**Police patrol robot for airports**

**Who needs it**
- Airport police forces, which buy by open tender and check every figure below at acceptance.
- Officers can't stand in every hall all day. The robot patrols among passengers, shows the control room what happens, and lets officers speak and listen through it.
- Volume: 200 a year.

**What it does**
- Patrols at 1 m/s for 8 hours on a charge, and reaches 1.5 m/s.
- Recharges without staff. Its dock will be drawn up to suit it.
- Shows its surroundings all round, day and night.
- Follows a person with a close-up and a heat picture, round and round without a break, at 45°/s, from 30° below the horizon to 60° above, and from at least 1.1 m up.
- Finds its way, and notices people and luggage on every side.
- Is seen and heard coming.

**Safety**
- Stops within 1 m from 1.5 m/s, also down a ramp, when it touches someone ahead, when anybody presses its stop control, or when power fails.
- Stays on its wheels when someone leans on it with 100 N, 1.1 m up.
- Can be rolled away by one person when it is dead.

**Limits**
- Mass 80 kg.
- On-board supply 32 V, which the forces' workshops already handle.
- At most 1.5 m tall. Passes doors 850 mm wide and turns round within 1.6 m.
- Takes 1:12 ramps and 20 mm thresholds.
- Works in rain and wheel spray on forecourts. No jet washing.
- Police mechanics exchange the battery and the drives with hand tools, and lift nothing over 20 kg.

**Who makes it**
- A builder of special vehicles and equipment with its own machining, welding, sheet-metal and assembly shops. Its suppliers mould, cast, forge, extrude, print and coat metals and plastics, and make circuit boards.

## Design

**Keeping the tail down**

High cameras, a narrow body and a hard stop among passengers pull against each other, so I start with the load cases. My piece list comes to about 92 kg, over the 80 kg asked, and I size everything for 92 kg, or 902 N.

On a 1:12 ramp the slope takes 902 × 0.083 = 75 N and rolling, at 2%, 18 N. With 436 mm tyres that is 93 × 0.218 / 2 = 10 Nm a wheel.

I put two driven wheels in front and two swivel casters behind. Four fixed wheels would scrub sideways in each turn on the spot: 332 N on the rear pair × 0.7 × 0.505 m = 117 Nm, against the 56 Nm that two motors give at their rating. A single caster would stand in front of the rear-facing charge contacts, and would cut the sideways tipping lever at the centre of mass from 275 to 191 mm.

The casters are 220 mm pneumatic ones. Pulling them over a 20 mm threshold takes about 25 Nm a drive wheel; 100 mm casters would take 48 Nm, more than the drives' 40 Nm peak. Their beam hangs on four rubber mounts, which are to keep both drive tyres loaded on an uneven floor; how uneven it may be has to be worked out from the mounts' stiffness.

In a stop the robot wants to tip forward over its drive axle. I estimate the centre of mass 186 mm behind the axle and 431 mm up, so the casters lift at 902 × 186 / 431 = 389 N of braking. The 15 kg battery therefore lies across the tail, 528 mm behind the axle. Over the axle it would bring the centre of mass 15 × 528 / 92 = 86 mm forward, and the casters would lift at 2.3 m/s². The spring brakes give 2.7, so every emergency stop would lift the casters.

**Wheels that stop without power**

Each wheel has a 250 W servo motor, 0.8 Nm at 3,000 rpm, on a 30:1 right-angle reducer. That gives about 20 Nm after losses and 2.3 m/s, which I cap at 2. A 0.9 Nm spring brake on the motor gives 27 Nm at the wheel, so the pair brakes with 54 / 0.218 = 248 N.

The wheel's load stays out of the reducer. A turned aluminium housing holds two 6205 bearings, 41 mm apart, and an Oldham coupling passes only torque. With the 285 N wheel load tripled for a kerb, the outer bearing sees 855 × 89.5 / 41 = 1.9 kN, well within its static rating of 7.8 kN. The C45 axle is turned, with ground bearing seats.

A quarter-turn handle behind the hatch lifts both brakes through Bowden cables, so that a dead robot can be rolled. Its switch keeps the drives off meanwhile.

**Looking everywhere**

The lidar stands on the nose, 241 mm ahead of the 160 mm column, which hides 2 × asin(80 / 241) = 39° behind it. Two sonars and a depth sensor look astern, and more sonars look ahead and to the sides. The camera ring has eight windows, 45° apart: four wide-angle cameras alternate with four infrared lamps.

The head turns without end, so its wires cross a slip ring inside a fixed hollow spindle. Pan and tilt each have the same drive: a stepper, a 2:1 belt, a hardened steel worm and a 50-tooth acetal wheel. For pan I allow 10 kg at 120 mm, brought to 60°/s in 0.25 s: 0.144 × 4.2 = 0.6 Nm. For tilt I allow two 2 kg pods, 30 mm out of balance: 1.2 Nm. With seal drag I count on 2 Nm, which at 40% efficiency asks 2 / (100 × 0.4) = 0.05 Nm of a 0.36 Nm stepper. The motor turns at 1,000 rpm then, so its torque at speed needs a test.

The worm's lead angle of about 4° holds the head while friction stays above 0.072; whether greased acetal does so when shaken is to be tested with the motors dead. Someone will twist the head by hand, so a clutch slips first, at 2 × 1,200 N × 18.7 mm × 0.11 = 4.9 Nm. That puts 4.9 / 0.0313 = 157 N on the acetal teeth, about 31 MPa at the root against 65 at yield.

The tilt shaft is hollow and carries each pod's wires. A wiper clears the zoom camera's window.

**A body that comes apart**

The frame is 30 mm square S235 tube, sawn and welded in a jig. A tripled wheel load in the middle of a 475 mm side rail gives 855 × 475 / 4 = 101 Nm, or about 70 MPa at a 9 mm hole in its 2 mm wall. The wheel stands 118 mm outboard, which adds up to 101 Nm of twist, or 32 MPa of shear: together about 89 of S235's 235 MPa. Fatigue at the welds has to be worked out.

A load-bearing skin would save tube, but I want the whole shell to lift off for repair. It is 2 mm 5052 sheet, laser-cut, bent and welded, which needs no tools of its own at 200 a year. The crowned deck and lid can't be folded, so they are vacuum-formed from ABS over one-sided tools. Injection moulds of that size don't suit 200 pairs.

The column is 160 × 2 mm aluminium tube. Leaning on the head with 100 N stresses its foot by 69.5 Nm / 38,700 mm³ = 1.8 MPa, of about 100 at yield beside a weld, so cable room and the camera ring set its diameter, not strength.

The head housing joins a hollow neck to a hollow barrel with 4 mm walls, which suits investment casting; its bores are milled afterwards. The pods have one section along their length, so they are sawn from an extrusion. Axles, hubs and their housings are turned.

Underneath, a welded aluminium tub stands inside the shell, sealed with foam gaskets. Air passes two filtered fan grilles and a meshed slot in the chin.

**Power, cables and service**

The battery is a bought 32 V, 60 Ah pack. I estimate 197 W on patrol at 1 m/s, so nine tenths of 1,920 Wh last 1,728 / 197 = 8.8 h. Two nickel-plated copper strips at the back take the charge, and a diode keeps them dead away from the dock.

A two-channel safety relay watches the stop button, the bumper's contact edge and the brake release. It cuts the drives' torque, the brakes' supply and the head's motors, while cameras and radio stay live. The button is red on a yellow ring, as ISO 13850 asks; a pale yellow one wouldn't read as a stop.

Looms are tied along the frame and to a bar over the electronics tray, and the head's loom climbs inside the column. A loop of slack beside the tilt shaft takes the tilt. The lid's leads share one plug.

Assembly runs from the frame to the axles, belly, motors and trays, then the shell, wheels, battery, column, head and lid. To change the battery, a mechanic undoes four M4 screws, unplugs the lid and the pack, undoes four M6 strap screws and lifts the pack out by its handles. A gear motor of about 3.2 kg comes out through the service door in the belly once the robot is jacked up and set on stands, the wheel is off, a foam ring is pulled off the axle housing and the reducer's four screws behind it are undone; inside, the coupling's set screw is slackened and the motor's leads and brake cable are taken off. Their heads reach 35 + 4.25 = 39 mm from the middle of the axle, so the axle slot in the shell's wall has a radius of 42 mm; one of 33 mm would hide two of them. The ring is slit, so that it comes off past the hub and goes back, to keep wheel spray out.

**Against the brief**

- Mass 80 kg: missed, about 92 kg. Battery, wheels and casters alone weigh about 28 kg. I see no cheap way to save 12 kg: will the forces accept 92?
- 32 V: met.
- 8 hours: not shown yet. The 8.8 h rest on my estimate of 197 W, and 8 h allow no more than 1,728 / 8 = 216 W; the patrol power is to be measured, and the capacity of an aged pack with it.
- Speed: met, 2 m/s.
- Recharging without staff: contacts and sensor are there; docking is to be tested.
- All-round pictures by day and night: to be tested where neighbouring views meet.
- Aiming: met in range, endless pan and 45° down to 90° up. Pan at 60°/s is to be tested, and so is tilt at 45°/s with both pods on; that is 7.5 × 100 = 750 rpm at the motor, below pan's 1,000.
- Camera height: met, 1,213 mm level and about 1,145 mm at full down tilt.
- Finding its way, and noticing people and luggage on every side: to be tested, above all low luggage beside the front wheels.
- Seen and heard: two warning lamps, headlamps and two 15 W speakers; to be tested in a full hall, like listening through the microphone in the camera ring.
- Stopping in 1 m: met by calculation for the stop button, a power failure and a touch on the bumper, whose 698 mm contact edge covers both tyres, where a 560 mm one would leave out the outer 69 mm of each; missed for a hand or foot on the floor, since the edge begins 138 mm up. It needs a second one below it, as low as ramps and thresholds allow, whose height, weight ahead of the axle and a mount that stands a kerb have to be worked out; a flat hand is to be tested, but flat fingers and a child's hand still pass under it and stay a miss, since about 0.3 m ahead of the axle the foot of a ramp needs 300 / 12 = 25 mm of air. With 0.1 s of delay it takes 0.57 m on the level and 0.75 m down the ramp. Wet floors are to be tested.
- Leaning: met by calculation while it stands. It tips forward first, at 902 × 0.186 / 1.1 = 152 N on the level and about 123 N facing down a ramp. During a hard stop it is missed: the losses that cut each drive from 0.8 × 30 = 24 Nm to 20 help the brakes, up to 248 × 24 / 20 = 298 N, and (902 × 0.186 − 298 × 0.431) / (1.1 − 0.431) = 59 N already lifts the casters. The drive axle must move forward until the centre of mass lies (298 × 0.431 + 100 × 0.669) / 902 = 0.217 m behind it, plus an allowance for strong brakes; the turning circle grows.
- Rolling it dead: to be tested, since the reducers turn too.
- Height: met, 1,294 mm, and 1,354 mm with the sunshields tilted up.
- Doors: met, 698 mm over the tyres; both casters swinging outward make it 766 mm for a moment.
- Turning: met, 1,411 mm.
- Ramps: met, 10 of 20 Nm. Thresholds: about 26 Nm, within the peak; to be tested.
- Rain and spray: to be tested.
- Service: met for the battery, which weighs 15 kg. The drives' screws are within reach; changing a drive also needs a jack and stands under the robot, and is to be tested.

Some weak spots are my own choices. The drives' 40 Nm peak brakes with 367 N, close to the 389 N that lifts the casters, so the controller limits the motors' braking to 0.9 Nm, as much as the spring brakes give. The tail has no contact edge, and its sensors stop the robot through one channel and firmware. It needs an edge too, wired to the safety relay and clear of the charge contacts. Its height above the dock, its lead through the wet caster well and a second edge input on the relay have to be worked out.

The model that follows has neither the low front edge, nor the tail's edge, nor the moved axle. Its release waits for these three and for the forces' answer on the mass.

design.py (build123d, millimetres) builds the pieces and their assembly, and ends with product, the parts list, where each made piece names the folder of its shop programs. Its other words: bodies: what moves as one, the first standing still; joins: how the copies of a body hold; joints: a tree, each at 0 in the pose drawn; stops: copies that meet at the end of a range; couples: gears, screws, belts and cables; rolls: how it runs on the floor; cables: drawn only; order: each copy with the way it comes from, and how far; show: about six seconds of the product at work; along: threaded on before the wire is fixed; yearly: how many are made in a year; spec: the ratings, loads, sizes and flows of such a product; drives: what moves each axis; tools: tool points with their payload; harnesses: wires and cables with their ends, holds and runs, cut to length. Part 1 of 6:

FILE: design.py
"""Police patrol robot: two driven wheels, two casters, a lidar and a pan-tilt camera head on a column.

x is forward, y is to the robot's left; the origin lies on the floor under the middle of the drive axle.
"""
import functools
from math import acos, asin, atan2, cos, degrees, hypot, pi, radians, sin, sqrt, tan

from build123d import *


X, Y, Z = Vector(1, 0, 0), Vector(0, 1, 0), Vector(0, 0, 1)
SIDES = (1, -1)  # left, right
CUT = Mode.SUBTRACT
CLEAR = {2: 2.4, 3: 3.4, 4: 4.5, 5: 5.5, 6: 6.6, 8: 9, 10: 11}  # ISO 273 medium
COUNTERBORE, SUNK_HEAD = {4: 8, 6: 11}, 2.24  # for ISO 4762 heads; ISO 10642 heads in thread diameters
PITCH = {2: 0.4, 3: 0.5, 4: 0.7, 5: 0.8, 6: 1, 8: 1.25, 10: 1.5, 12: 1.75, 16: 2}
CLINCH = {3: 4.2, 4: 5.4, 5: 6.4}  # holes for self-clinching nuts and standoffs
RIVET_NUT = {4: 6, 6: 9}  # holes for rivet nuts
EDGE_BREAK = 0.3  # on the cut edges of large sheets
SEAT_FIT = 0.01  # K7 for a bearing's outer ring in aluminium


def polar(r, angle):
    return r * cos(radians(angle)), r * sin(radians(angle))


def circle_of(count, d, start=0):
    return [polar(d / 2, start + 360 * k / count) for k in range(count)]


def corners(dx, dy, x=0, y=0):
    return [(x + i * dx / 2, y + j * dy / 2) for j in SIDES for i in SIDES]


def both(spots):
    return [(x, side * y) for side in SIDES for x, y in spots]


def spots_of(middles, pattern):
    return [(x + u, y + v) for x, y in middles for u, v in pattern]


# Wheels and casters
TYRE_D, TYRE_W, WHEEL_Y = 436, 92, 303  # a tyre grown to 99 wide in service clears its guard by 5
AXLE_Z = TYRE_D / 2
RIM_D, BEAD_D, RIM_HALF, RIM_T, RIM_LIP, RIM_WELL = 280, 253, 32, 4, 3, 8  # 10 x 2.50 rim
SPOKES, SPOKE_T, SPOKE_TURN, CAP_D = 8, 16, 26.5, 68
WHEEL_BOLTS = circle_of(4, 100)  # PCD 100
WEB_Y, WHEEL_BOSS, WHEEL_SPOTFACE, RIM_BORE = WHEEL_Y - 8, 16, 24, 60  # mounting face, metal under the bolts, their seats, pilot
VALVE_D, VALVE_Z = 8.5, 15
CASTER_X, CASTER_Y, CASTER_D, CASTER_W, TRAIL = -460, 228, 220, 64, 45  # swung forward, a tyre clears the belly as the beam's mounts give
CASTER_TOP, CASTER_PLATE = 271, 6
CASTER_BOLTS = corners(105, 80)  # EN 12532 plate

# Shell
SKIN, THIN, TAB_T, GUARD_T = 2, 1.5, 3, 3  # sheet
SHOULDER_Z, FENDER_Y, SKIRT = 512, 310, 35
NOSE_Y, BOX_Y = 245, 282
BROW_X, FENDER_X, WAIST_X, NOSE_X, NOSE_TOP, NOSE_LOW, CHIN = 104, 189, 208, 260, 381, 207, 38
SLOPE = (SHOULDER_Z - NOSE_TOP) / (NOSE_X - BROW_X)
HEM_Z, BOX_HEM_Z, ARCH_Z = NOSE_LOW - CHIN, 228, 238
FLARE_X, BOX_X, CORNER_X, REAR_X, REAR_Y = -255, -318, -575, -630, 227
DECK_Z, DECK_EDGE_Z, CROWN_Y, DECK_WALL = 586, 564, 205, 3
DECK_TIP, DECK_FRONT, DECK_SEAM, DECK_CORNER, DECK_REAR, DECK_REAR_Y = 96, -29, -153, -610, -655, 262
DECK_NOSE_R, DECK_LEAN, DECK_DRAFT, DECK_ROUND, DECK_TRIM, DECK_GAP = 300, 20, 3, 7, 8, 0.2
DECK_SCREW_Z, DECK_SCREW_X, BROW_SCREW_Y = 530, (-137, -169, -590), 135
DECK_SCREW_HOLE = 5.5  # room for the welded tabs to stray and the plastic to grow
OPENING, OPENING_X, OPENING_R = (420, 490), -412, 40  # for service and for the battery, under the lid
PLINTH_X, PLINTH_FRONT_Y, PLINTH_REAR_Y, PLINTH_T = 250, 56, 88, 4
LAMP_Y, LAMP_Z, SONAR_Y, SIDE_SONAR = 175, 283, 112, (-385, 334)
FRONT_SONAR_HOLES, SIDE_SONAR_HOLES = corners(48, 48), corners(26, 56)
SIDE_SONAR_BODY, SIDE_SONAR_RISE = (19, 22), 13  # above the rear floor
REAR_SONAR_SPOTS = [(side * 195, 385) for side in SIDES]  # flush, over the casters' lanes
CHIN_GRILLE, CHIN_GRILLE_UP, GRILLE_RIM = (190, 38), 26, 5
HATCH_FRONT, HATCH_REAR, HATCH_LOW, HATCH_TOP, LOCK = -355, -525, 377, 467, (-490, 429)
HINGE_L, HINGE_D, HINGE_PIN, KNUCKLES, KNUCKLE_GAP = 80, 6, 3, 5, 0.1  # pin and knuckles
SWITCH_BOX_X, SWITCH_BOX_Y, SWITCH_BOX_FLANGE = (HATCH_REAR - 15, HATCH_FRONT + 8), 240, 17
SWITCH_SPOTS = [(-432, 422), (-380, 402), (-380, 438)]  # main switch, key switch, brake release
VENT, GRILLE, FAN_BORE, FAN_HOLES = (-194, 415), 104, 76, corners(71.5, 71.5)  # 80 mm fan
GUARD_SCREWS = [(208, 207), (210, 181)]  # beside the tread, clear of the sidewall
BUMPER_X, BUMPER_HALF, BUMPER_H, BUMPER_T, ARM_Y, ARM_W = 294, 349, 42, 4, 150, 80  # as wide as the tyres stand
EDGE_SCREW_Y, EDGE_LEAD_Y, EDGE_LEAD_HOLE = (-320, -205, -90, 90, 205, 320), -60, 12

# Fittings on the deck
AERIALS, AERIAL_TOP = both([(-350, 157)]), 1180
AERIAL_HOLE, AERIAL_WASHER_T = 16.5, 3
LID_BOW_X, LID_BOW_DEPTH, LID_BOW_FEET, RIB_Y, RIB_DEPTH = (-200, -500), 40, (258, 280), 188, 24  # the frame under the lid
LID_SCREWS = corners(70, 56, -272)
WHIP = (-470, -52)
GNSS = (-398, 0)
BEACONS, BEACON_SCREWS = both([(-545, 112)]), both([(0, 55)])
STOP_BUTTON = (-35, 122)
BUTTON_LEAD, BUTTON_LEAD_HOLE = (-20, 134), 24
LIDAR_X, LIDAR_Z, LIDAR_D, LIDAR_H, LIDAR_TOP, PEDESTAL_D = 181, 700, 109, 96, 802, 90
PEDESTAL_WALL, PEDESTAL_FOOT_D, PEDESTAL_FOOT_T, PEDESTAL_TOP_T, VENT_SCREW_Z = 2.5, 134, 4, 6, 686
PEDESTAL_SCREWS, LIDAR_SCREWS = circle_of(4, 121, 45), circle_of(3, 56)

# Column; ring, cap, head plate and base ring are bedded on flange sealant
COLUMN_X, COLUMN_D, COLUMN_WALL, COLUMN_TOP, FLANGE_T = -60, 160, 2, 878, 8
COLLAR_D, COLLAR_TOP = 167, 638
FOOT_SCREWS = circle_of(6, 200, 30)
RING_D, RING_BORE, RING_LOW, WINDOW_Z, WINDOW_D, WINDOWS = 170, 156, 872, 932, 38, 8
WINDOW_SEAT, WINDOW_BORE = 80, 32
TIE_SCREWS, ENCODER_SCREWS = circle_of(4, 132, 22.5), circle_of(2, 84, 67.5)
CABLE_HOLE, HEAD_CABLE = 30, (-51, 21)
PLATE_W, PLATE_T, PLATE_R, CAP_Z = 175, 12, 8, 1016
HEAD_SCREWS = corners(146, 146)

# Head
BASE_Z, BASE_D, SEAM_Z, HUB_D, HUB_TOP = CAP_Z + 2 * PLATE_T, 163, 1086, 171, 1112
TILT_Z, NECK_D, BARREL_R, BARREL_HALF, COVER_HALF = 1213, 160, 78, 86, 88
POD_Y, POD_D, POD_W, POD_WALL, POD_REAR, POD_FRONT, POD_END, POD_SPIGOT = 141, 120, 100, 3, -96, 86, 7, 11
PANE_D, PANE_T, APERTURE = 108, 3, 50
GASKET_T, GASKET_GAP, COVER_SEAL_T, COVER_GAP, SILL = 3, 2.2, 2, 1.4, 10  # foam, free and squeezed
COVER_R = BARREL_R + COVER_GAP
SHIELD_T, SHIELD_LOW, SHIELD_REAR, SHIELD_FRONT, SHIELD_RAKE, SHIELD_SCREW_X = 2, -37, -112, 88, 32, (-62, 17)
WIPER, WIPER_PARK = (10, -42), 152
TILT_RANGE, WIPER_SWEEP = (-45, 90), 85

# Inside of the head
FLOOR_Z, HEAD_WALL, END_WALL = SEAM_Z + 6, 4, 6
SPINDLE_SCREWS, BASE_SCREWS = circle_of(4, 68, 45), circle_of(4, 153)
NECK_SCREWS = [polar(71, a) for a in (62, 118, 242, 298)]
COVER_SCREW_ANGLES = (12, 168)
MODULE, TEETH, WHEEL_W, BACKLASH, WORM_Y, WORM_Z, WORM_L = 1.25, 50, 10, 0.12, 40, 25, 24
HELIX = 4.13
GEAR_R = MODULE * TEETH / 2 / cos(radians(HELIX))
WORM_R, LEAD = WORM_Y - GEAR_R, 2 * pi * GEAR_R / TEETH
CHEEK_IN, CHEEK_OUT, CARRIER_W, CARRIER_H, CARRIER_FLOOR = 21, 30, 28, 39, 8
CARRIER_SCREWS = [(side * 25, WORM_Y) for side in SIDES]
DOWEL_D, DOWEL_L, CARRIER_DOWELS = 5, 12, [(side * 14, WORM_Y + 7) for side in SIDES]  # they fix the worm's centre distance
DOWEL_SLOT = (DOWEL_D + 1, DOWEL_D + 0.02)  # the carrier's second dowel stands in a slot that points at the first
MOTOR_PLATE_SCREWS = [(WORM_Y + side * 9, 8) for side in SIDES]
STEPPER, BELT_TAKE_UP = (45, 65.4), 2  # centres for a 130 mm GT2 belt
STEPPER_SCREWS = corners(31, 31, *STEPPER)  # NEMA 17
MOTOR_PLATE_T, CARRIER_THREAD, WORM_PASSAGE, WORM_BEARING = 3, 7.5, 18, (8, 22, 7)  # 608
CARRIER_SEAT = WORM_BEARING[1] - 0.005  # K6
PULLEY_X, SMALL_PULLEY, LARGE_PULLEY = 35, 16, 32
READER_R = 37
READER_SCREWS = [(side * 9, -READER_R) for side in SIDES]
BOARD_X, BRACKET_SCREWS, FORK_SCREWS = 59, both([(46, 22)]), [(side * 6, -50) for side in SIDES]
HEAD_BOARD, HEAD_BOARD_Z = (84, 96), 62
CUP_D, STOP_R, STOP_HEAD = 48, 38, 7
STOP_GAP = 2 * degrees(asin(STOP_HEAD / 2 / STOP_R))
STOP_SPOTS = [polar(STOP_R, TILT_RANGE[0] - STOP_GAP), polar(STOP_R, TILT_RANGE[1] + STOP_GAP)]
POD_HUB_SCREWS, SET_SCREW_Y, SHAFT_HALF, SHAFT_BORE = circle_of(4, 38, 45), 100, 106, 14
WIRE_HOLE, WIRE_HOLE_Y, WIRE_FLAT, WIRE_FLAT_W = 10, (-22, -50), 9.5, 16  # thermal pod, zoom pod
CAMERA_FOOT_SCREWS, CAMERA_SCREW_X, CAMERA_TOP = [(side * 12, 40) for side in SIDES], (36, 60), 23
SERVO_SCREWS = [(WIPER[0] + dy, WIPER[1]) for dy in (9, -20)]

# Frame
TUBE, TUBE_WALL, LIGHT_WALL, TUBE_R = 30, 2, 1.5, 3  # side and tail rails have the heavy wall
RAIL_Y, RAIL_Z, RAIL_FRONT, RAIL_REAR = 185, 125, 190, -285
RAIL_LOW, RAIL_TOP = RAIL_Z - TUBE / 2, RAIL_Z + TUBE / 2
POST_X, MID_CROSS_X = (75, RAIL_REAR + TUBE / 2), -35
COLUMN_PLATE_T, FRAME_TOP = 5, SHOULDER_Z - SKIN
TOP_RAIL_Z = FRAME_TOP - COLUMN_PLATE_T - TUBE / 2
TAIL_Y, TAIL_Z, TAIL_END = 140, 309, -622
BUMPER_TOP = RAIL_TOP + TUBE + BUMPER_T
EDGE_Z = BUMPER_TOP - BUMPER_H / 2
BUMPER_SCREWS = both([(RAIL_FRONT - TUBE / 2, y) for y in (ARM_Y - 25, ARM_Y + 25)])
TRAY_SCREWS = both([(x, RAIL_Y) for x in (-225, -80)])
BELLY_SCREWS = both([(x, RAIL_Y) for x in (-270, MID_CROSS_X, 180)])
DOOR_X, DOOR_L, DOOR_T, DOORWAY = 74, 198, 3, (176, 320)
BAY_X, BAY_L, BAY = -152, 215, (193, 330)
DOOR_SCREWS = corners(160, 2 * RAIL_Y, DOOR_X)
RAIL_NUTS = TRAY_SCREWS + BELLY_SCREWS + DOOR_SCREWS
BEAM_MOUNTS = both([(CASTER_X + dx, TAIL_Y) for dx in (42, -42)])
FRONT_MOUNTS, REAR_MOUNTS = both([(POST_X[1], TAIL_Y)]), both([(-396, TAIL_Y)])
TRAY_MOUNTS = FRONT_MOUNTS + REAR_MOUNTS
SHELL_SCREWS = corners(200, 200, COLUMN_X)
REAR_SCREWS = [(side * 150, 340) for side in SIDES]
WELD_VENT, KEY_HOLE, WELD_NUT_HOLE = 3.5, 16.5, 10.5
TUBE_SECTION, LIGHT_SECTION = ({"type": "box", "w": TUBE, "h": TUBE, "wall": wall, "r": TUBE_R} for wall in (TUBE_WALL, LIGHT_WALL))

# Drive, measured outward along the axle
DRIVE_PLATE_Y, DRIVE_PLATE_T = RAIL_Y + TUBE / 2, 6
REDUCER_Y, REDUCER_FLANGE, MOTOR_Y, MOTOR_SEAT, MOTOR_L = 140, 10, 54, 55, 130
LEVER_Z, LEVER_L, LEVER_SWING, RELEASE_DRUM, RELEASE_TURN = 110, 55, 15, 9, 90  # the brakes' hand release
INNER_BEARING_Y, OUTER_BEARING_Y, HOUSING_END, HUB_START, HUB_END, AXLE_START, AXLE_END = 206, 247, 272, 273, 306, 174, 322
HOUSING_SCREWS, SERVO_FLANGE = circle_of(4, 98, 45), circle_of(4, 70, 45)  # 60 mm servo flange
HUB_KEY, COUPLING_KEY = (288, 25, 8, 7, 8.5), (187, 20, 6, 6, 6)  # DIN 6885: middle, length, width, height, floor

# Electrics
BATTERY_X, BATTERY, BATTERY_SHELF = -528, (130, 466, 195), 43  # it lies across the tail, and keeps the casters down in a stop
STRAP_SCREW_X = 82
STRAP_SCREWS = corners(2 * STRAP_SCREW_X, 2 * TAIL_Y, BATTERY_X)
BELLY_Z = RAIL_LOW - SKIN
BACK_X, BACK_HALF = RAIL_REAR - 6, NOSE_Y + 16  # outer face and half width of the belly's back wall
REAR_FLOOR_Z = TAIL_Z + TUBE / 2 + THIN
TRAY_REAR, TRAY_FRONT, TRAY_HALF, TRAY_LIP, TRAY_T, TRAY_MOUNT_H = -410, -162, 165, 30, 3, 15
LIP_TIE_Y, LIP_TIE_DROP, TRAY_TIES = (-120, -90, -60, -30, 60, 90), 19, [(-184, y) for y in (-60, 45, 150)]
TRAY_Z = REAR_FLOOR_Z + TRAY_MOUNT_H + TRAY_T
CHARGE_Z, CHARGE_BLOCK, STRIP, STRIP_Z, STRIP_SCREW_Y, BLOCK_SCREW_Y = 215, (120, 64, 12), (100, 16, 3), (16, -16), 36, 52
DOCK_SENSOR_Z, DOCK_SENSOR_BOSS, DOCK_SENSOR_SCREWS = 160, 18, [(side * 36, 0) for side in SIDES]  # it looks aft between the casters
EXHAUST = (-115, 195)  # air comes in high on the left, crosses the electronics tray, and leaves over the computer's fins
SPEAKERS, SPEAKER_SCREWS = both([(34, 85)]), corners(70, 70)
SERVO_DRIVES, SERVO_DRIVE_SCREWS = both([(118, 82)]), both([(0, 63)])
DOOR_UNIT_SCREWS = spots_of(SPEAKERS, SPEAKER_SCREWS) + spots_of(SERVO_DRIVES, SERVO_DRIVE_SCREWS)
COMPUTER, COMPUTER_SCREWS = (-171, -40), corners(100, 226)
SHUNT, SHUNT_SCREWS = (-150, 122), [(side * 54, 0) for side in SIDES]  # the computer's tray takes its heat
DIN_X, DIN_FROM, DIN_TO, DIN_SCREW_Y, DIN_H = -372, -80, 165, (-60, 145), 7.5
DIN_UNITS = {"Amplifier": (-62, 34, 75), "Router": (-22, 42, 75), "12 V converter": (24, 40, 90),  # y, width, height
             "24 V converter": (66, 32, 90), "Ethernet switch": (102, 30, 75), "Safety relay": (142, 45, 90)}
UNIT_SCREWS = spots_of([COMPUTER], COMPUTER_SCREWS) + spots_of([SHUNT], SHUNT_SCREWS)
DIN_SCREWS = [(DIN_X, y) for y in DIN_SCREW_Y]
POWER_BOARD, POWER_BOARD_AT = (170, 90), (-238, 45)
CONTROL_BOARD, CONTROL_BOARD_AT = (170, 80), (-280, -122)
LACING_X, LACING_Z, LACING_SPAN, LANES = -297, 464, (-60, 140), range(-44, 125, 12)
LACING_SCREWS = [(LACING_X, LACING_SPAN[0] - 10), (LACING_X, LACING_SPAN[1] + 10)]
BOARD_T, BOARD_EDGE, STANDOFF = 1.6, 5, 10


# Features that the pieces are built from; each works in the open BuildPart.
def plan(z=0):
    """Sketch in x and y, extruded upward."""
    return Plane.XY.offset(z)


def flank(y=0):
    """Sketch in x and z, extruded toward -y."""
    return Plane.XZ.offset(-y)


def front(x=0):
    """Sketch in y and z, extruded forward."""
    return Plane.YZ.offset(x)


def prism(plane, outline, depth, radius=0, mode=Mode.ADD):
    with BuildSketch(plane) as sketch:
        with BuildLine():
            Polyline(*outline, close=True)
        make_face()
        if radius:
            fillet(sketch.vertices(), radius)
    extrude(sketch.sketch, depth, dir=plane.z_dir, mode=mode)


def pad(plane, width, height, depth, spots=((0, 0),), radius=0, mode=Mode.ADD):
    with BuildSketch(plane) as sketch:
        with Locations(*spots):
            if 2 * radius >= min(width, height):
                SlotOverall(max(width, height), min(width, height), rotation=90 * (height > width))
            elif radius:
                RectangleRounded(width, height, radius)
            else:
                Rectangle(width, height)
    extrude(sketch.sketch, depth, dir=plane.z_dir, mode=mode)


def boss(plane, d, depth, spots=((0, 0),), mode=Mode.ADD):
    with BuildSketch(plane) as sketch:
        with Locations(*spots):
            Circle(d / 2)
    extrude(sketch.sketch, depth, dir=plane.z_dir, mode=mode)


def holes(plane, d, depth, spots=((0, 0),)):
    boss(plane, d, depth, spots, CUT)


def window(plane, width, height, depth, spots=((0, 0),), radius=0):
    pad(plane, width, height, depth, spots, radius, CUT)


def double_d(plane, d, across_flats, depth, spots=((0, 0),), mode=Mode.ADD):
    with BuildSketch(plane) as sketch:
        with Locations(*spots):
            Circle(d / 2)
            Rectangle(d + 1, across_flats, mode=Mode.INTERSECT)
    extrude(sketch.sketch, depth, dir=plane.z_dir, mode=mode)


def countersinks(plane, d, spots):
    """Seats for ISO 10642 heads, below the plane."""
    add([Solid.make_cone(d / 2, 1.12 * d + 1, 0.62 * d + 1, Plane(plane.location * Pos(*spot, -0.62 * d))) for spot in spots], mode=CUT)


def turned(profile, plane=Plane.XY, mode=Mode.ADD):
    """Revolves corners (radius, height) about the plane's normal."""
    with BuildSketch(Plane(plane.origin, plane.x_dir, -plane.y_dir)) as sketch:
        with BuildLine():
            Polyline(*profile, close=True)
        make_face()
    revolve(sketch.sketch, Axis(plane.origin, plane.z_dir), mode=mode)


def stepped(start, outside, inside=(), edge=0.5, grooves=()):
    """The half section of a turned piece from steps (diameter, up to). Outer corners have a lead-in chamfer, but not at the grooves' heights."""
    def run(steps):
        starts = [start] + [z for _, z in steps]
        return [point for (d, z), z0 in zip(steps, starts) for point in ((d / 2, z0), (d / 2, z))]

    sharp = [Vector(p) for p in run(outside) + run(inside or [(0, outside[-1][1])])[::-1]]
    profile = []
    for before, at, after in zip(sharp[-1:] + sharp, sharp, sharp[1:] + sharp[:1]):
        size = min(edge, (at - before).length / 2.5, (after - at).length / 2.5)
        if at.X > 0 and size > 0.1 and all(abs(at.Y - z) >= 2.5 for z in grooves) and (at - before).cross(after - at).Z > 0:
            profile += [at + (before - at).normalized() * size, at + (after - at).normalized() * size]
        else:
            profile.append(at)
    return [(round(p.X, 4), round(p.Y, 4)) for p in profile]


def folded(facets, thickness, inward, radius=None):
    """Bent sheet. Facets are the corner points of its flats on one face; each shares an edge, the bend, with an
    earlier one. The metal lies on the side of the first facet to which inward points."""
    radius = radius or thickness
    facets = [[Vector(p) for p in facet] for facet in facets]

    def normal(facet):
        return sum((a.cross(b) for a, b in sides(facet)), Vector()).normalized()

    def sides(facet):
        return list(zip(facet, facet[1:] + facet[:1]))

    def shared(k):
        return next(((j, m, n) for j in range(k) for m, (a, b) in enumerate(sides(facets[j]))
                     for n, (c, d) in enumerate(sides(facets[k])) if (a - d).length + (b - c).length < 0.01), None)

    if normal(facets[0]).dot(Vector(inward)) < 0:
        facets[0].reverse()
    setbacks, bends = [[0] * len(facet) for facet in facets], []
    for k in range(1, len(facets)):
        if not shared(k):
            facets[k].reverse()
        j, m, n = shared(k)
        a, b = sides(facets[j])[m]
        along = (b - a).normalized()
        angle = atan2(normal(facets[j]).cross(normal(facets[k])).dot(along), normal(facets[j]).dot(normal(facets[k])))
        reach = radius + thickness if angle < 0 else -radius
        setbacks[j][m] = setbacks[k][n] = abs(reach * tan(angle / 2))
        bends.append((j, m, k, n, along, angle, reach))
    solids, ends = [], []
    for facet, back in zip(facets, setbacks):
        up, ways, points = normal(facet), [(b - a).normalized() for a, b in sides(facet)], []
        for i, corner in enumerate(facet):
            turn = ways[i - 1].cross(ways[i]).dot(up)
            if abs(turn) > 1e-6:
                points.append([corner + (ways[i] * back[i - 1] - ways[i - 1] * back[i]) / turn])
            else:  # a flange ends within an edge: bend relief
                corner = corner + ways[i] * thickness * (1 if back[i - 1] else -1)
                points.append([corner + up.cross(ways[i]) * back[i - 1], corner + up.cross(ways[i]) * back[i]])
        ends.append([(a[-1], b[0]) for a, b in sides(points)])
        solids.append(Solid.extrude(Face(Wire.make_polygon([p for group in points for p in group])), up * thickness))
    for j, m, k, n, along, angle, reach in bends:
        (a, b), (d, c), up = ends[j][m], ends[k][n], normal(facets[j])
        a, b = a + along * max(0, (c - a).dot(along)), b + along * min(0, (d - b).dot(along))
        section = Face(Wire.make_polygon([a, b, b + up * thickness, a + up * thickness]))
        solids.append(Solid.revolve(section, abs(degrees(angle)), Axis(a + up * reach, along * angle)))
    add(solids[0].fuse(*solids[1:], tol=1e-4).clean())


def bent_strip(plane, line, width, thickness, radius=None):
    """Bent sheet of one section: the line lies in the plane, the metal to its left, the width to both sides."""
    facets = [[plane.from_local_coords((*p, w)) for p, w in ((a, -width / 2), (b, -width / 2), (b, width / 2), (a, width / 2))]
              for a, b in zip(line, line[1:])]
    folded(facets, thickness, plane.z_dir.cross(facets[0][1] - facets[0][0]), radius)


def is_crease(solid, edge):
    a, b = [face.normal_at(edge @ 0.5) for face in solid.faces() if any(edge.is_same(e) for e in face.edges())]
    return a.get_angle(b) > 5


def break_edges(sheet, size):
    """Chamfers the long cut edges on both faces of a sheet; size 0 leaves them as the laser cuts them."""
    if size:
        chamfer([edge for edge in sheet.edges().filter_by(GeomType.LINE) if edge.length > 10 and is_crease(sheet.part, edge)], size)


def mirrored(half):
    """A whole outline from its left half."""
    return list(half) + [(p[0], -p[1], *p[2:]) for p in reversed(half)]


# ---------------------------------------------------------------- Shell
def slope_z(x):
    return SHOULDER_Z - (x - BROW_X) * SLOPE


SLOPE_GROMMET = Plane((LIDAR_X - 10, 0, slope_z(LIDAR_X - 10)), Y, (SLOPE, 0, 1))  # for the lidar's lead, inside the plinth
LIDAR_LEAD_Z, LIDAR_LEAD_HOLE = 612, 24
CHIN_FACE = Plane((NOSE_X - CHIN, 0, HEM_Z), Y, (1, 0, -1))
CHIN_WINDOW = [side - 2 * GRILLE_RIM for side in CHIN_GRILLE]


def make_top_panel(edge=EDGE_BREAK):
    """Shoulder, sloping nose, front and chin, with the skirts that form the mudguards."""
    lean = atan2(SLOPE, 1)
    mitre = SKIRT * tan(lean / 2)
    brow, tip = (BROW_X, FENDER_Y, SHOULDER_Z), (FENDER_X, FENDER_Y, slope_z(FENDER_X))
    skirt_end = (CORNER_X + 15, FENDER_Y, SHOULDER_Z)
    upper, lower = (NOSE_X, NOSE_Y, NOSE_TOP), (NOSE_X, NOSE_Y, NOSE_LOW)
    shoulder = mirrored([brow, skirt_end, (DECK_CORNER, FENDER_Y, SHOULDER_Z), (DECK_REAR, DECK_REAR_Y, SHOULDER_Z)])
    slope = mirrored([brow, tip, (WAIST_X, NOSE_Y, slope_z(WAIST_X)), upper])
    skirt = [brow, skirt_end, (skirt_end[0], FENDER_Y, SHOULDER_Z - 14), (skirt_end[0] + 55, FENDER_Y, SHOULDER_Z - SKIRT),
             (BROW_X - mitre - 1, FENDER_Y, SHOULDER_Z - SKIRT)]
    lip = [brow, tip, (FENDER_X - SKIRT / sin(lean) + 6, FENDER_Y, tip[2]), (BROW_X - mitre + 1, FENDER_Y, SHOULDER_Z - SKIRT)]
    flanges = [[(x, side * y, z) for x, y, z in facet] for facet in (skirt, lip) for side in SIDES]
    with BuildPart() as panel:
        folded([shoulder, slope, mirrored([upper, lower]), mirrored([lower, (NOSE_X - CHIN, NOSE_Y, HEM_Z)]), *flanges], SKIN, -Z)
        top, face = plan(SHOULDER_Z), front(NOSE_X)
        window(top, *OPENING, -SKIN, [(OPENING_X, 0)], OPENING_R)
        holes(top, 232, -SKIN, [(COLUMN_X, 0)])  # the gap to the column's foot is filled with sealant
        holes(top, BUTTON_LEAD_HOLE, -SKIN, [BUTTON_LEAD])
        holes(top, CLEAR[5], -SKIN, SHELL_SCREWS)
        holes(SLOPE_GROMMET, LIDAR_LEAD_HOLE, -SKIN)
        holes(face, 50.5, -SKIN, [(side * LAMP_Y, LAMP_Z) for side in SIDES])
        for side in SIDES:
            window(face, 40, 40, -SKIN, [(side * SONAR_Y, LAMP_Z)], 4)
            holes(face, CLINCH[3], -SKIN, [(side * SONAR_Y + u, LAMP_Z + v) for u, v in FRONT_SONAR_HOLES])
        window(CHIN_FACE, *CHIN_WINDOW, -SKIN, [(0, CHIN_GRILLE_UP)], 3)
        window(CHIN_FACE, ARM_W + 10, 22, -SKIN, [(side * ARM_Y, 0) for side in SIDES], 3)  # notches over the bumper's arms
        break_edges(panel, edge)
    return panel.part


def side_wall(panel, side):
    """The wall behind the wheel, the flare and the rear box's side with its caster arch."""
    top, lean = SHOULDER_Z - SKIN, atan2(SLOPE, 1)
    wheel = [(FLARE_X, top), (BROW_X - SKIN * tan(lean / 2), top), (NOSE_X - SKIN, NOSE_TOP - SKIN * tan(pi / 4 - lean / 2)),
             (NOSE_X - SKIN, NOSE_LOW + SKIN * tan(pi / 8)), (NOSE_X - CHIN - SKIN * sqrt(2), HEM_Z), (FLARE_X, HEM_Z)]
    box = [(BOX_X, top), (BOX_X, HEM_Z + 20), (BOX_X - 14, HEM_Z + 27), (CASTER_X + 97, ARCH_Z), (CASTER_X - 65, ARCH_Z),
           (CORNER_X + 1, BOX_HEM_Z), (CORNER_X + 1, top)]
    wheel, box = [(x, side * NOSE_Y, z) for x, z in wheel], [(x, side * BOX_Y, z) for x, z in box]
    heel = Vector(wheel[-1]) + (Vector(box[0]) - wheel[0]).normalized() * SKIN  # the hem runs level through the bend
    folded([wheel, [wheel[0], wheel[-1], heel, box[1], box[0]], box], SKIN, -side * Y)
    fillet(panel.edges().filter_by(Axis.Y).filter_by_position(Axis.X, 0, NOSE_X), 3)
    inner, outer = flank(side * NOSE_Y), flank(side * BOX_Y)
    window(inner, AXLE_SLOT, AXLE_SLOT + 100, side * SKIN, [(0, AXLE_Z - 50)], AXLE_SLOT / 2)  # drops over the axle housing
    holes(inner, CLINCH[4], side * SKIN, GUARD_SCREWS)
    window(outer, *[size + 1 for size in SIDE_SONAR_BODY], side * SKIN, spots_of([SIDE_SONAR], [(0, SIDE_SONAR_RISE)]), 4)
    holes(outer, CLINCH[3], side * SKIN, spots_of([SIDE_SONAR], SIDE_SONAR_HOLES))


def make_left_panel(edge=EDGE_BREAK):
    with BuildPart() as panel:
        side_wall(panel, 1)
        window(flank(BOX_Y), HATCH_FRONT - HATCH_REAR, HATCH_TOP - HATCH_LOW, SKIN, [HATCH_MIDDLE], 3)
        holes(flank(NOSE_Y), FAN_BORE, SKIN, [VENT])
        holes(flank(NOSE_Y), CLEAR[4], SKIN, spots_of([VENT], FAN_HOLES))
        break_edges(panel, edge)
    return panel.part


def make_right_panel(edge=EDGE_BREAK):
    with BuildPart() as panel:
        side_wall(panel, -1)
        break_edges(panel, edge)
    return panel.part


def make_rear_panel(edge=EDGE_BREAK):
    top = SHOULDER_Z - SKIN
    with BuildPart() as panel:
        bent_strip(plan((top + BOX_HEM_Z) / 2), mirrored([(CORNER_X - 0.6, BOX_Y - 0.6), (REAR_X, REAR_Y)]), top - BOX_HEM_Z, SKIN)
        prism(front(REAR_X), [(-125, BOX_HEM_Z), (-95, 266), (95, 266), (125, BOX_HEM_Z)], SKIN, mode=CUT)  # way in for the charging dock
        window(front(REAR_X), CLEAR[5], CLEAR[5] + 3, SKIN, REAR_SCREWS, CLEAR[5] / 2)  # slots take up the welded frame's height
        holes(front(REAR_X), 22.3, SKIN, REAR_SONAR_SPOTS)
        break_edges(panel, edge)
    return panel.part


def plinth_y(x):
    return PLINTH_FRONT_Y + (PLINTH_REAR_Y - PLINTH_FRONT_Y) * (PLINTH_X - x) / (PLINTH_X - BROW_X)


def make_plinth_wall():
    """The three upright faces of the lidar's plinth on the nose."""
    top, tail = SHOULDER_Z - PLINTH_T, BROW_X + 8
    edge = [(PLINTH_X, PLINTH_FRONT_Y, top), (PLINTH_X, PLINTH_FRONT_Y, slope_z(PLINTH_X - SKIN) + 0.3)]
    cheek = edge + [(tail, plinth_y(tail), slope_z(tail) + 0.5), (tail, plinth_y(tail), top)]
    with BuildPart() as wall:
        folded([mirrored(edge), *[[(x, side * y, z) for x, y, z in cheek] for side in SIDES]], SKIN, -X)
        holes(front(PLINTH_X), 5, -SKIN, [(0, edge[1][2])])  # weep hole
    return wall.part


def make_plinth_top():
    """The vee between its tail and the brow is welded full, round both corners, and dressed flush."""
    tail = BROW_X + 5
    with BuildPart() as plate:
        prism(plan(SHOULDER_Z), mirrored([(PLINTH_X, PLINTH_FRONT_Y), (tail, plinth_y(tail))]), -PLINTH_T, 4)
        holes(plan(SHOULDER_Z), 70, -PLINTH_T, [(LIDAR_X, 0)])
        holes(plan(SHOULDER_Z), 4, -PLINTH_T, [(LIDAR_X + u, v) for u, v in PEDESTAL_SCREWS])
    return plate.part


HATCH_MIDDLE = ((HATCH_FRONT + HATCH_REAR) / 2, (HATCH_LOW + HATCH_TOP) / 2)


def make_hatch():
    with BuildPart() as hatch:
        pad(flank(BOX_Y), HATCH_FRONT - HATCH_REAR - 3, HATCH_TOP - HATCH_LOW - 3, SKIN, [HATCH_MIDDLE], 2)
        double_d(flank(BOX_Y), 16.3, 14.3, SKIN, [LOCK], CUT)  # 16 mm cam lock
    return hatch.part


def make_switch_box():
    """A closed pan, bonded behind the hatch: what passes the hatch's gap runs out again. Its flanges are the hatch's stop."""
    (rear, ahead), low, top, depth = SWITCH_BOX_X, HATCH_LOW + 8, HATCH_TOP - 8, BOX_Y - SKIN - SWITCH_BOX_Y
    web = [Vector(x, SWITCH_BOX_Y, z) for x, z in ((rear, low), (ahead, low), (ahead, top), (rear, top))]
    facets = [web]
    for a, b in zip(web, web[1:] + web[:1]):
        seam = (b - a).normalized() * 0.3  # the corners are welded
        c, d, out = b - seam + Y * depth, a + seam + Y * depth, Y.cross(seam).normalized() * SWITCH_BOX_FLANGE
        facets += [[a, b, b - seam + Y * 3, c, d, a + seam + Y * 3], [d, c, c + out, d + out]]
    with BuildPart() as box:
        folded(facets, THIN, -Y)
        double_d(flank(SWITCH_BOX_Y), 22.3, 20.3, THIN, SWITCH_SPOTS, CUT)
    return box.part


def deck_tab(lean):
    """An angle on the shoulder; the leg with the nut leans in with the deck's wall, toward -x."""
    rise = Vector(-sin(radians(lean)), 0, cos(radians(lean)))
    with BuildPart() as tab:
        bent_strip(flank(), [(-30, 0), (0, 0), (rise.X * 30, rise.Z * 30)], 20, TAB_T, 4)
        holes(tab_face(lean), CLINCH[4], -TAB_T)
    return tab.part


def tab_face(lean):
    height = DECK_SCREW_Z - SHOULDER_Z
    return Plane((-height * tan(radians(lean)), 0, height), Y, (cos(radians(lean)), 0, sin(radians(lean))))


def make_side_tab():
    return deck_tab(DECK_DRAFT)


def make_brow_tab():
    return deck_tab(DECK_LEAN)


DECK_SWEEP = atan2(DECK_TIP - DECK_FRONT, FENDER_Y)


def deck_outline(z, inset):
    """The deck's plan at a height: a rounded V in front, bevelled corners behind."""
    draft, lean = (inset / cos(radians(a)) + (z - SHOULDER_Z) * tan(radians(a)) for a in (DECK_DRAFT, DECK_LEAN))
    bevel = atan2(FENDER_Y - DECK_REAR_Y, DECK_CORNER - DECK_REAR)
    tip, y = DECK_TIP - lean / cos(DECK_SWEEP), FENDER_Y - draft
    half = [(tip - y * tan(DECK_SWEEP), y), (DECK_CORNER + draft * tan(bevel / 2), y),
            (DECK_REAR + draft, DECK_REAR_Y - draft * tan(pi / 4 - bevel / 2))]
    with BuildSketch(plan(z)) as sketch:
        Polygon((tip, 0), *mirrored(half), align=None)
        fillet(sketch.vertices().sort_by(Axis.X)[-1], DECK_NOSE_R - lean)
    return sketch.sketch


@functools.cache
def deck_body(inset=0, low=SHOULDER_Z):
    """The whole deck as a solid, less an even skin."""
    fall = atan2(DECK_Z - DECK_EDGE_Z, FENDER_Y - CROWN_Y)
    crown, top = CROWN_Y - inset * tan(fall / 2), DECK_Z - inset
    roof = [(crown, top), (crown + 150, top - 150 * tan(fall)), (crown + 150, low - 1)]
    with BuildPart() as deck:
        loft([deck_outline(low, inset), deck_outline(DECK_Z + 5, inset)], ruled=True)
        prism(front(DECK_REAR - 10), roof + [(-y, z) for y, z in reversed(roof)], 800, mode=Mode.INTERSECT)
        creases = [edge for edge in deck.edges() if edge.center().Z > low + 1 and is_crease(deck.part, edge)]
        fillet(creases, DECK_ROUND - inset)
    return deck.part


def deck_cover(start, end, openings):
    with BuildPart() as cover:
        add(deck_body())
        add(deck_body(DECK_WALL, SHOULDER_Z - DECK_TRIM), mode=CUT)
        pad(plan(SHOULDER_Z + DECK_GAP), end - start, 700, 100, [((start + end) / 2, 0)], mode=Mode.INTERSECT)
        for d, spots in openings:
            holes(plan(DECK_Z), d, -DECK_WALL, spots)
        for seat in DECK_SCREW_SEATS:
            if start < seat.position.X < end:
                holes(Plane(seat).offset(1), DECK_SCREW_HOLE, -DECK_WALL - 2)
    return cover.part


def tab_place(x, y, heading, lean):
    return Pos(x, y, SHOULDER_Z) * Rot(0, 0, heading) * Pos(-DECK_WALL / cos(radians(lean)), 0, 0)


SIDE_TABS = [tab_place(x, side * FENDER_Y, side * 90, DECK_DRAFT) for x in DECK_SCREW_X for side in SIDES]
BROW_TABS = [tab_place(DECK_TIP - BROW_SCREW_Y * tan(DECK_SWEEP), side * BROW_SCREW_Y, side * degrees(DECK_SWEEP), DECK_LEAN) for side in SIDES]
DECK_SCREW_SEATS = [place * tab_face(lean).offset(DECK_WALL).location
                    for places, lean in ((BROW_TABS, DECK_LEAN), (SIDE_TABS, DECK_DRAFT)) for place in places]


FRONT_DECK_HOLES = [(COLUMN_D + 4, [(COLUMN_X, 0)]), (22.3, [STOP_BUTTON])]  # IEC 60947 22 mm button
AERIAL_HOLES = [(AERIAL_HOLE, AERIALS), (12.5, [GNSS]), (CLEAR[6], [WHIP])]
LID_HOLES = [(AERIAL_HOLE, BEACONS), *AERIAL_HOLES, (CLEAR[4], spots_of(BEACONS, BEACON_SCREWS) + LID_SCREWS)]


def make_front_deck():
    return deck_cover(DECK_SEAM + 1, DECK_TIP, FRONT_DECK_HOLES)


def make_lid():
    return deck_cover(DECK_REAR - 1, DECK_SEAM - 1, LID_HOLES)


def make_aerial_carrier():
    """Bonded and screwed under the lid. Its two bows stand on the shoulder, and take a sitter or a pull at an aerial off the plastic."""
    top, (heel, toe) = DECK_Z - DECK_WALL, LID_BOW_FEET
    bow = [(RIB_Y, top), (RIB_Y, top - 7), (CROWN_Y + 25, top - 7), (toe, top - 18), (toe, SHOULDER_Z), (heel, SHOULDER_Z),
           (heel, SHOULDER_Z + 13), (CROWN_Y, top - LID_BOW_DEPTH)]
    ahead, rear = LID_BOW_X[0] - 8, LID_BOW_X[1] + 8
    rib = [(ahead, top), (rear, top), (rear, top - RIB_DEPTH), (ahead, top - RIB_DEPTH)]
    with BuildPart() as frame:
        folded([mirrored([(x, RIB_Y, top) for x in (LID_BOW_X[0], ahead, rear, LID_BOW_X[1])]),
                *[mirrored([(x, y, z) for y, z in bow]) for x in LID_BOW_X],
                *[[(x, side * RIB_Y, z) for x, z in rib] for side in SIDES]], SKIN, -Z)
        for d, spots in AERIAL_HOLES:
            holes(plan(top), d, -SKIN, spots)
        holes(plan(top), CLINCH[4], -SKIN, LID_SCREWS)
        holes(plan(top), 70, -SKIN, both([(-365, 70)]))
        window(plan(top), 90, 115, -SKIN, both([(-265, 105)]), 20)
    return frame.part


COLLAR_PROFILE = stepped(DECK_Z - DECK_WALL, [(COLUMN_D + 3.6, DECK_Z), (COLLAR_D, COLLAR_TOP)], [(COLUMN_D + 1, COLLAR_TOP)], 0.3)


def make_collar():
    with BuildPart() as collar:
        turned(COLLAR_PROFILE)
    return collar.part


def make_guard():
    """The red toe guard inboard of each tyre's front edge."""
    with BuildPart() as guard:
        prism(flank(GUARD_T / 2), [(190, 268), (230, 185), (236, 122), (160, 122), (160, 200)], GUARD_T, 6)
        holes(flank(GUARD_T / 2), CLEAR[4], GUARD_T, GUARD_SCREWS)
    return guard.part


def make_bumper_carrier(edge=EDGE_BREAK):
    """A channel whose upper flange runs back as two arms, which lie on the frame's horns."""
    back, low, root = BUMPER_X - 30, BUMPER_TOP - BUMPER_H, RAIL_FRONT - TUBE
    half = [(BUMPER_X, BUMPER_HALF), (back + 10, BUMPER_HALF), (back, BUMPER_HALF - 12)]
    outer, inner = (ARM_Y + side * ARM_W / 2 for side in SIDES)
    arm = [(back, outer + 12), (back - 12, outer), (root, outer), (root, inner), (back - 12, inner), (back, inner - 12)]
    with BuildPart() as carrier:
        folded([mirrored([(x, y, BUMPER_TOP) for x, y in half + arm]),
                mirrored([(BUMPER_X, BUMPER_HALF, BUMPER_TOP), (BUMPER_X, BUMPER_HALF, low)]),
                mirrored([(x, y, low) for x, y in half])], BUMPER_T, -Z)
        fillet(carrier.edges().filter_by(Axis.Z).filter_by_position(Axis.X, root + 1, back + 11), 12)
        holes(plan(BUMPER_TOP), CLEAR[6], -BUMPER_T, BUMPER_SCREWS)
        holes(front(BUMPER_X), CLEAR[4], -BUMPER_T, [(y, EDGE_Z) for y in EDGE_SCREW_Y])
        holes(front(BUMPER_X), EDGE_LEAD_HOLE, -BUMPER_T, [(EDGE_LEAD_Y, EDGE_Z)])
        break_edges(carrier, edge)
    return carrier.part


# ---------------------------------------------------------------- Lidar pedestal and column, about their own axes
PEDESTAL_SPAN = (SHOULDER_Z + PEDESTAL_FOOT_T, LIDAR_Z - PEDESTAL_TOP_T)


def make_pedestal_tube():
    low, top = PEDESTAL_SPAN
    with BuildPart() as tube:
        boss(plan(low), PEDESTAL_D, top - low)
        holes(plan(low), PEDESTAL_D - 2 * PEDESTAL_WALL, top - low)
        holes(front(), 3, PEDESTAL_D, [(0, VENT_SCREW_Z)])  # vents the weld; a screw shuts it
        holes(front(), LIDAR_LEAD_HOLE, -PEDESTAL_D, [(0, LIDAR_LEAD_Z)])
    return tube.part


def make_pedestal_foot():
    with BuildPart() as foot:
        boss(plan(SHOULDER_Z), PEDESTAL_FOOT_D, PEDESTAL_FOOT_T)
        holes(plan(SHOULDER_Z), 72, PEDESTAL_FOOT_T)
        holes(plan(SHOULDER_Z), CLEAR[4], PEDESTAL_FOOT_T, PEDESTAL_SCREWS)
    return foot.part


def make_pedestal_top():
    with BuildPart() as plate:
        boss(plan(LIDAR_Z), LIDAR_D, -PEDESTAL_TOP_T)
        holes(plan(LIDAR_Z), CLEAR[4], -PEDESTAL_TOP_T, LIDAR_SCREWS)
    return plate.part


LIDAR_CAP_PROFILE = stepped(LIDAR_TOP - 35, [(LIDAR_D + 4, LIDAR_TOP)], [(LIDAR_D - 1.6, LIDAR_Z + LIDAR_H), (82, LIDAR_TOP)], 1)


def make_lidar_cap():
    with BuildPart() as cap:
        turned(LIDAR_CAP_PROFILE)
    return cap.part


COLUMN_SPAN = (FRAME_TOP + FLANGE_T, COLUMN_TOP)


def make_column_tube():
    low, top = COLUMN_SPAN
    with BuildPart() as tube:
        boss(plan(low), COLUMN_D, top - low)
        holes(plan(low), COLUMN_D - 2 * COLUMN_WALL, top - low)
    return tube.part


def make_column_foot():
    with BuildPart() as foot:
        boss(plan(FRAME_TOP), 226, FLANGE_T)
        holes(plan(FRAME_TOP), 140, FLANGE_T)
        holes(plan(FRAME_TOP), CLEAR[8], FLANGE_T, FOOT_SCREWS)
    return foot.part


def make_column_top():
    with BuildPart() as plate:
        top = plan(COLUMN_TOP)
        boss(top, COLUMN_D - 2 * COLUMN_WALL - 0.4, -FLANGE_T)
        holes(top, CABLE_HOLE, -FLANGE_T, [(0, 0), HEAD_CABLE])
        holes(top, 6, -FLANGE_T, TIE_SCREWS)
        holes(top, 4, -FLANGE_T, ENCODER_SCREWS)
    return plate.part


RING_SPIGOT, RING_STEP_Z, MIC_PORT, MIC_DROP = 2, WINDOW_Z + 26, 5, 27
CAMERA_RING_PROFILE = stepped(RING_LOW, [(RING_D, CAP_Z + RING_SPIGOT)],
                              [(COLUMN_D + 0.6, COLUMN_TOP), (RING_BORE, RING_STEP_Z), (RING_BORE + 6, CAP_Z + RING_SPIGOT)])
WINDOW_SEATS = [Plane((*polar(WINDOW_SEAT, a), WINDOW_Z), Z, (*polar(1, a), 0)) for a in range(0, 360, 360 // WINDOWS)]


def make_camera_ring():
    with BuildPart() as ring:
        turned(CAMERA_RING_PROFILE, Plane.XY.rotated((0, 0, 180 / WINDOWS)))
        for seat in WINDOW_SEATS:
            holes(seat, WINDOW_D, 10)
            holes(seat, WINDOW_BORE, -10)
        holes(front(), MIC_PORT, RING_D, [(0, WINDOW_Z - MIC_DROP)])  # microphone port
    return ring.part


CAP_BORE, CAP_GROOVE, TIE_SEAT = 112, RING_D + 0.4, 4


def make_ring_cap():
    with BuildPart() as cap:
        pad(plan(), PLATE_W, PLATE_W, PLATE_T, radius=PLATE_R)
        turned(stepped(0, [(CAP_GROOVE, RING_SPIGOT)], [(RING_BORE, RING_SPIGOT)], 0), mode=CUT)
        holes(plan(), CAP_BORE, PLATE_T)
        holes(plan(), CLEAR[6], PLATE_T, TIE_SCREWS)
        holes(plan(TIE_SEAT), COUNTERBORE[6], PLATE_T, TIE_SCREWS)
        holes(plan(), 8, PLATE_T, HEAD_SCREWS)
    return cap.part


# ---------------------------------------------------------------- Head, outside
SPINDLE_PILOT, PLATE_SEAT, PLATE_POCKET = 50, 7, (88, 138)


def make_head_plate():
    with BuildPart() as plate:
        pad(plan(), PLATE_W, PLATE_W, PLATE_T, radius=PLATE_R)
        holes(plan(), SPINDLE_PILOT, PLATE_T)
        turned(stepped(0, [(PLATE_POCKET[1], PLATE_SEAT)], [(PLATE_POCKET[0], PLATE_SEAT)], 0), mode=CUT)
        holes(plan(), CLEAR[8], PLATE_T, HEAD_SCREWS)
        for d, spots in ((6, SPINDLE_SCREWS), (4, BASE_SCREWS)):
            holes(plan(), CLEAR[d], PLATE_T, spots)
            holes(plan(), COUNTERBORE[d], PLATE_SEAT, spots)
    return plate.part


BASE_RING_PROFILE = stepped(BASE_Z, [(BASE_D, SEAM_Z - 1)], [(143, BASE_Z + 18), (149, SEAM_Z - 5), (158, SEAM_Z - 1)])


def make_base_ring():
    with BuildPart() as ring:
        turned(BASE_RING_PROFILE, Plane.XY.rotated((0, 0, 45)))
        holes(plan(BASE_Z), 4, 10, BASE_SCREWS)
    return ring.part


PAN_BEARING_Z = (BASE_Z + 12, FLOOR_Z - 17)
NECK_SOCKET, NECK_SPIGOT, NECK_SPIGOT_L = 158, 157.9, HUB_TOP - FLOOR_Z + 0.5  # the milled spigot pilots the head
NECK_SEAL_Z, NECK_GROOVE = HUB_TOP - 7, NECK_SPIGOT + 4.8  # squeezes an O-ring 158 x 3 by a fifth
PAN_HUB_PROFILE = stepped(PAN_BEARING_Z[0], [(80, SEAM_Z), (HUB_D, HUB_TOP)],
                          [(68 - SEAT_FIT, PAN_BEARING_Z[0] + 15), (62, PAN_BEARING_Z[1]), (68 - SEAT_FIT, FLOOR_Z),
                           (NECK_SOCKET, NECK_SEAL_Z - 2), (NECK_GROOVE, NECK_SEAL_Z + 2), (NECK_SOCKET, HUB_TOP)], grooves=[NECK_SEAL_Z])
PAN_HUB_PROFILE = [(r - 3, z) if (r, z) == (HUB_D / 2 - 0.5, HUB_TOP) else (r, z - 3) if (r, z) == (HUB_D / 2, HUB_TOP - 0.5) else (r, z)
                   for r, z in PAN_HUB_PROFILE]  # the rim's wide bevel sheds rain


def on_pan_floor(spots):
    """The pan drive stands a quarter turn round, behind the spindle."""
    return [(-y, x) for x, y in spots]


def make_pan_hub():
    with BuildPart() as hub:
        turned(PAN_HUB_PROFILE)
        floor, depth = plan(SEAM_Z), FLOOR_Z - SEAM_Z
        holes(floor, CLEAR[4], depth, NECK_SCREWS + on_pan_floor(CARRIER_SCREWS))
        holes(floor, DOWEL_D, depth, on_pan_floor(CARRIER_DOWELS))
        holes(floor, CLEAR[3], depth, BRACKET_SCREWS)
        holes(floor, 3, depth, FORK_SCREWS + [(x, -y) for x, y in READER_SCREWS])
    return hub.part

def head_form(wall=0, past=0):
    """Neck and barrel about the tilt axis; with a wall, the room inside, which is open at the top."""
    half, mouth = BARREL_HALF - END_WALL * bool(wall), 2 * (BARREL_R - wall) + 1
    with BuildPart() as form:
        boss(flank(half), 2 * (BARREL_R - wall), 2 * half)
        if wall:
            fillet(form.edges().filter_by(GeomType.CIRCLE), 2)
        boss(plan().rotated((0, 0, 90)), NECK_D - 2 * wall, FLOOR_Z - TILT_Z - past)
        if wall:
            pad(plan(BARREL_R), mouth, 2 * BARREL_HALF, -250, mode=Mode.INTERSECT)
            pad(plan(), mouth, 2 * half, SILL, radius=2)
            pad(plan(SILL), NECK_D + 10, 2 * half, BARREL_R + 5 - SILL)
            for x, y in NECK_SCREWS:
                window(Plane((x, y, FLOOR_Z - TILT_Z - past), (x, y, 0), Z), 22, 11, 14 + past, [(5.5, 0)], 5.5)
        else:
            chamfer(form.edges().sort_by(Axis.Z)[0], 2)  # what the spigot keeps of it leads in past the O-ring
    return form.part


COVER_SCREW_SEATS = [Plane((polar(BARREL_R, a)[0], side * (BARREL_HALF - END_WALL / 2), polar(BARREL_R, a)[1]), Y, (polar(1, a)[0], 0, polar(1, a)[1]))
                     for side in SIDES for a in COVER_SCREW_ANGLES]


def make_head_housing():
    with BuildPart() as housing:
        add(head_form())
        add(head_form(HEAD_WALL, 1), mode=CUT)
        turned(stepped(0, [(NECK_D + 2, NECK_SPIGOT_L)], [(NECK_SPIGOT, NECK_SPIGOT_L)], 0), plan(FLOOR_Z - TILT_Z), CUT)
        holes(flank(BARREL_HALF), CUP_D, 2 * BARREL_HALF)
        holes(flank(BARREL_HALF), DOWEL_D, END_WALL, CARRIER_DOWELS)
        holes(plan(FLOOR_Z - TILT_Z), 4, 14, NECK_SCREWS)
        holes(flank(BARREL_HALF), CLEAR[4], END_WALL, CARRIER_SCREWS)
        holes(flank(BARREL_HALF), 3, END_WALL, READER_SCREWS)
        for side in SIDES:
            holes(flank(side * BARREL_HALF), 4, side * END_WALL, STOP_SPOTS)
        for seat in COVER_SCREW_SEATS:
            holes(seat, 3, -7)
    return housing.part


def make_head_cover():
    with BuildPart() as cover:
        boss(flank(COVER_HALF), 2 * (COVER_R + THIN), 2 * COVER_HALF)
        holes(flank(COVER_HALF), 2 * COVER_R, 2 * COVER_HALF)
        split(bisect_by=Plane.XY)
        for seat in COVER_SCREW_SEATS:
            holes(seat, CLEAR[3], COVER_GAP + THIN + 1)
    return cover.part


def pod_section(inset):
    """A circle with two upright flats."""
    with BuildSketch() as sketch:
        Circle(POD_D / 2 - inset)
        Rectangle(POD_W - 2 * inset, 2 * POD_D, mode=Mode.INTERSECT)
        fillet(sketch.vertices(), 30 - inset)
    return sketch.sketch


def oval(plane, inset, depth, mode=Mode.ADD):
    extrude(plane * pod_section(inset), depth, dir=plane.z_dir, mode=mode)


POD_SCREW_INSET, POD_PILOT, WIPER_HOLE, BEZEL_THREAD = 4.5, 25, 5.5, 6
POD_SEAT, POD_SEAT_L = POD_WALL - 0.4, POD_SPIGOT - 1  # the wall where each end is milled out for its spigot
WIPER_GLAND = (7.4, 2)  # squeezes an O-ring 5 x 1.5 by a fifth
POD_SCREW_SEATS = [Plane((x, 0, side * (POD_D / 2 - 0.1)), X, side * Z) for x in (POD_FRONT - POD_SCREW_INSET, POD_REAR + POD_SCREW_INSET) for side in SIDES]
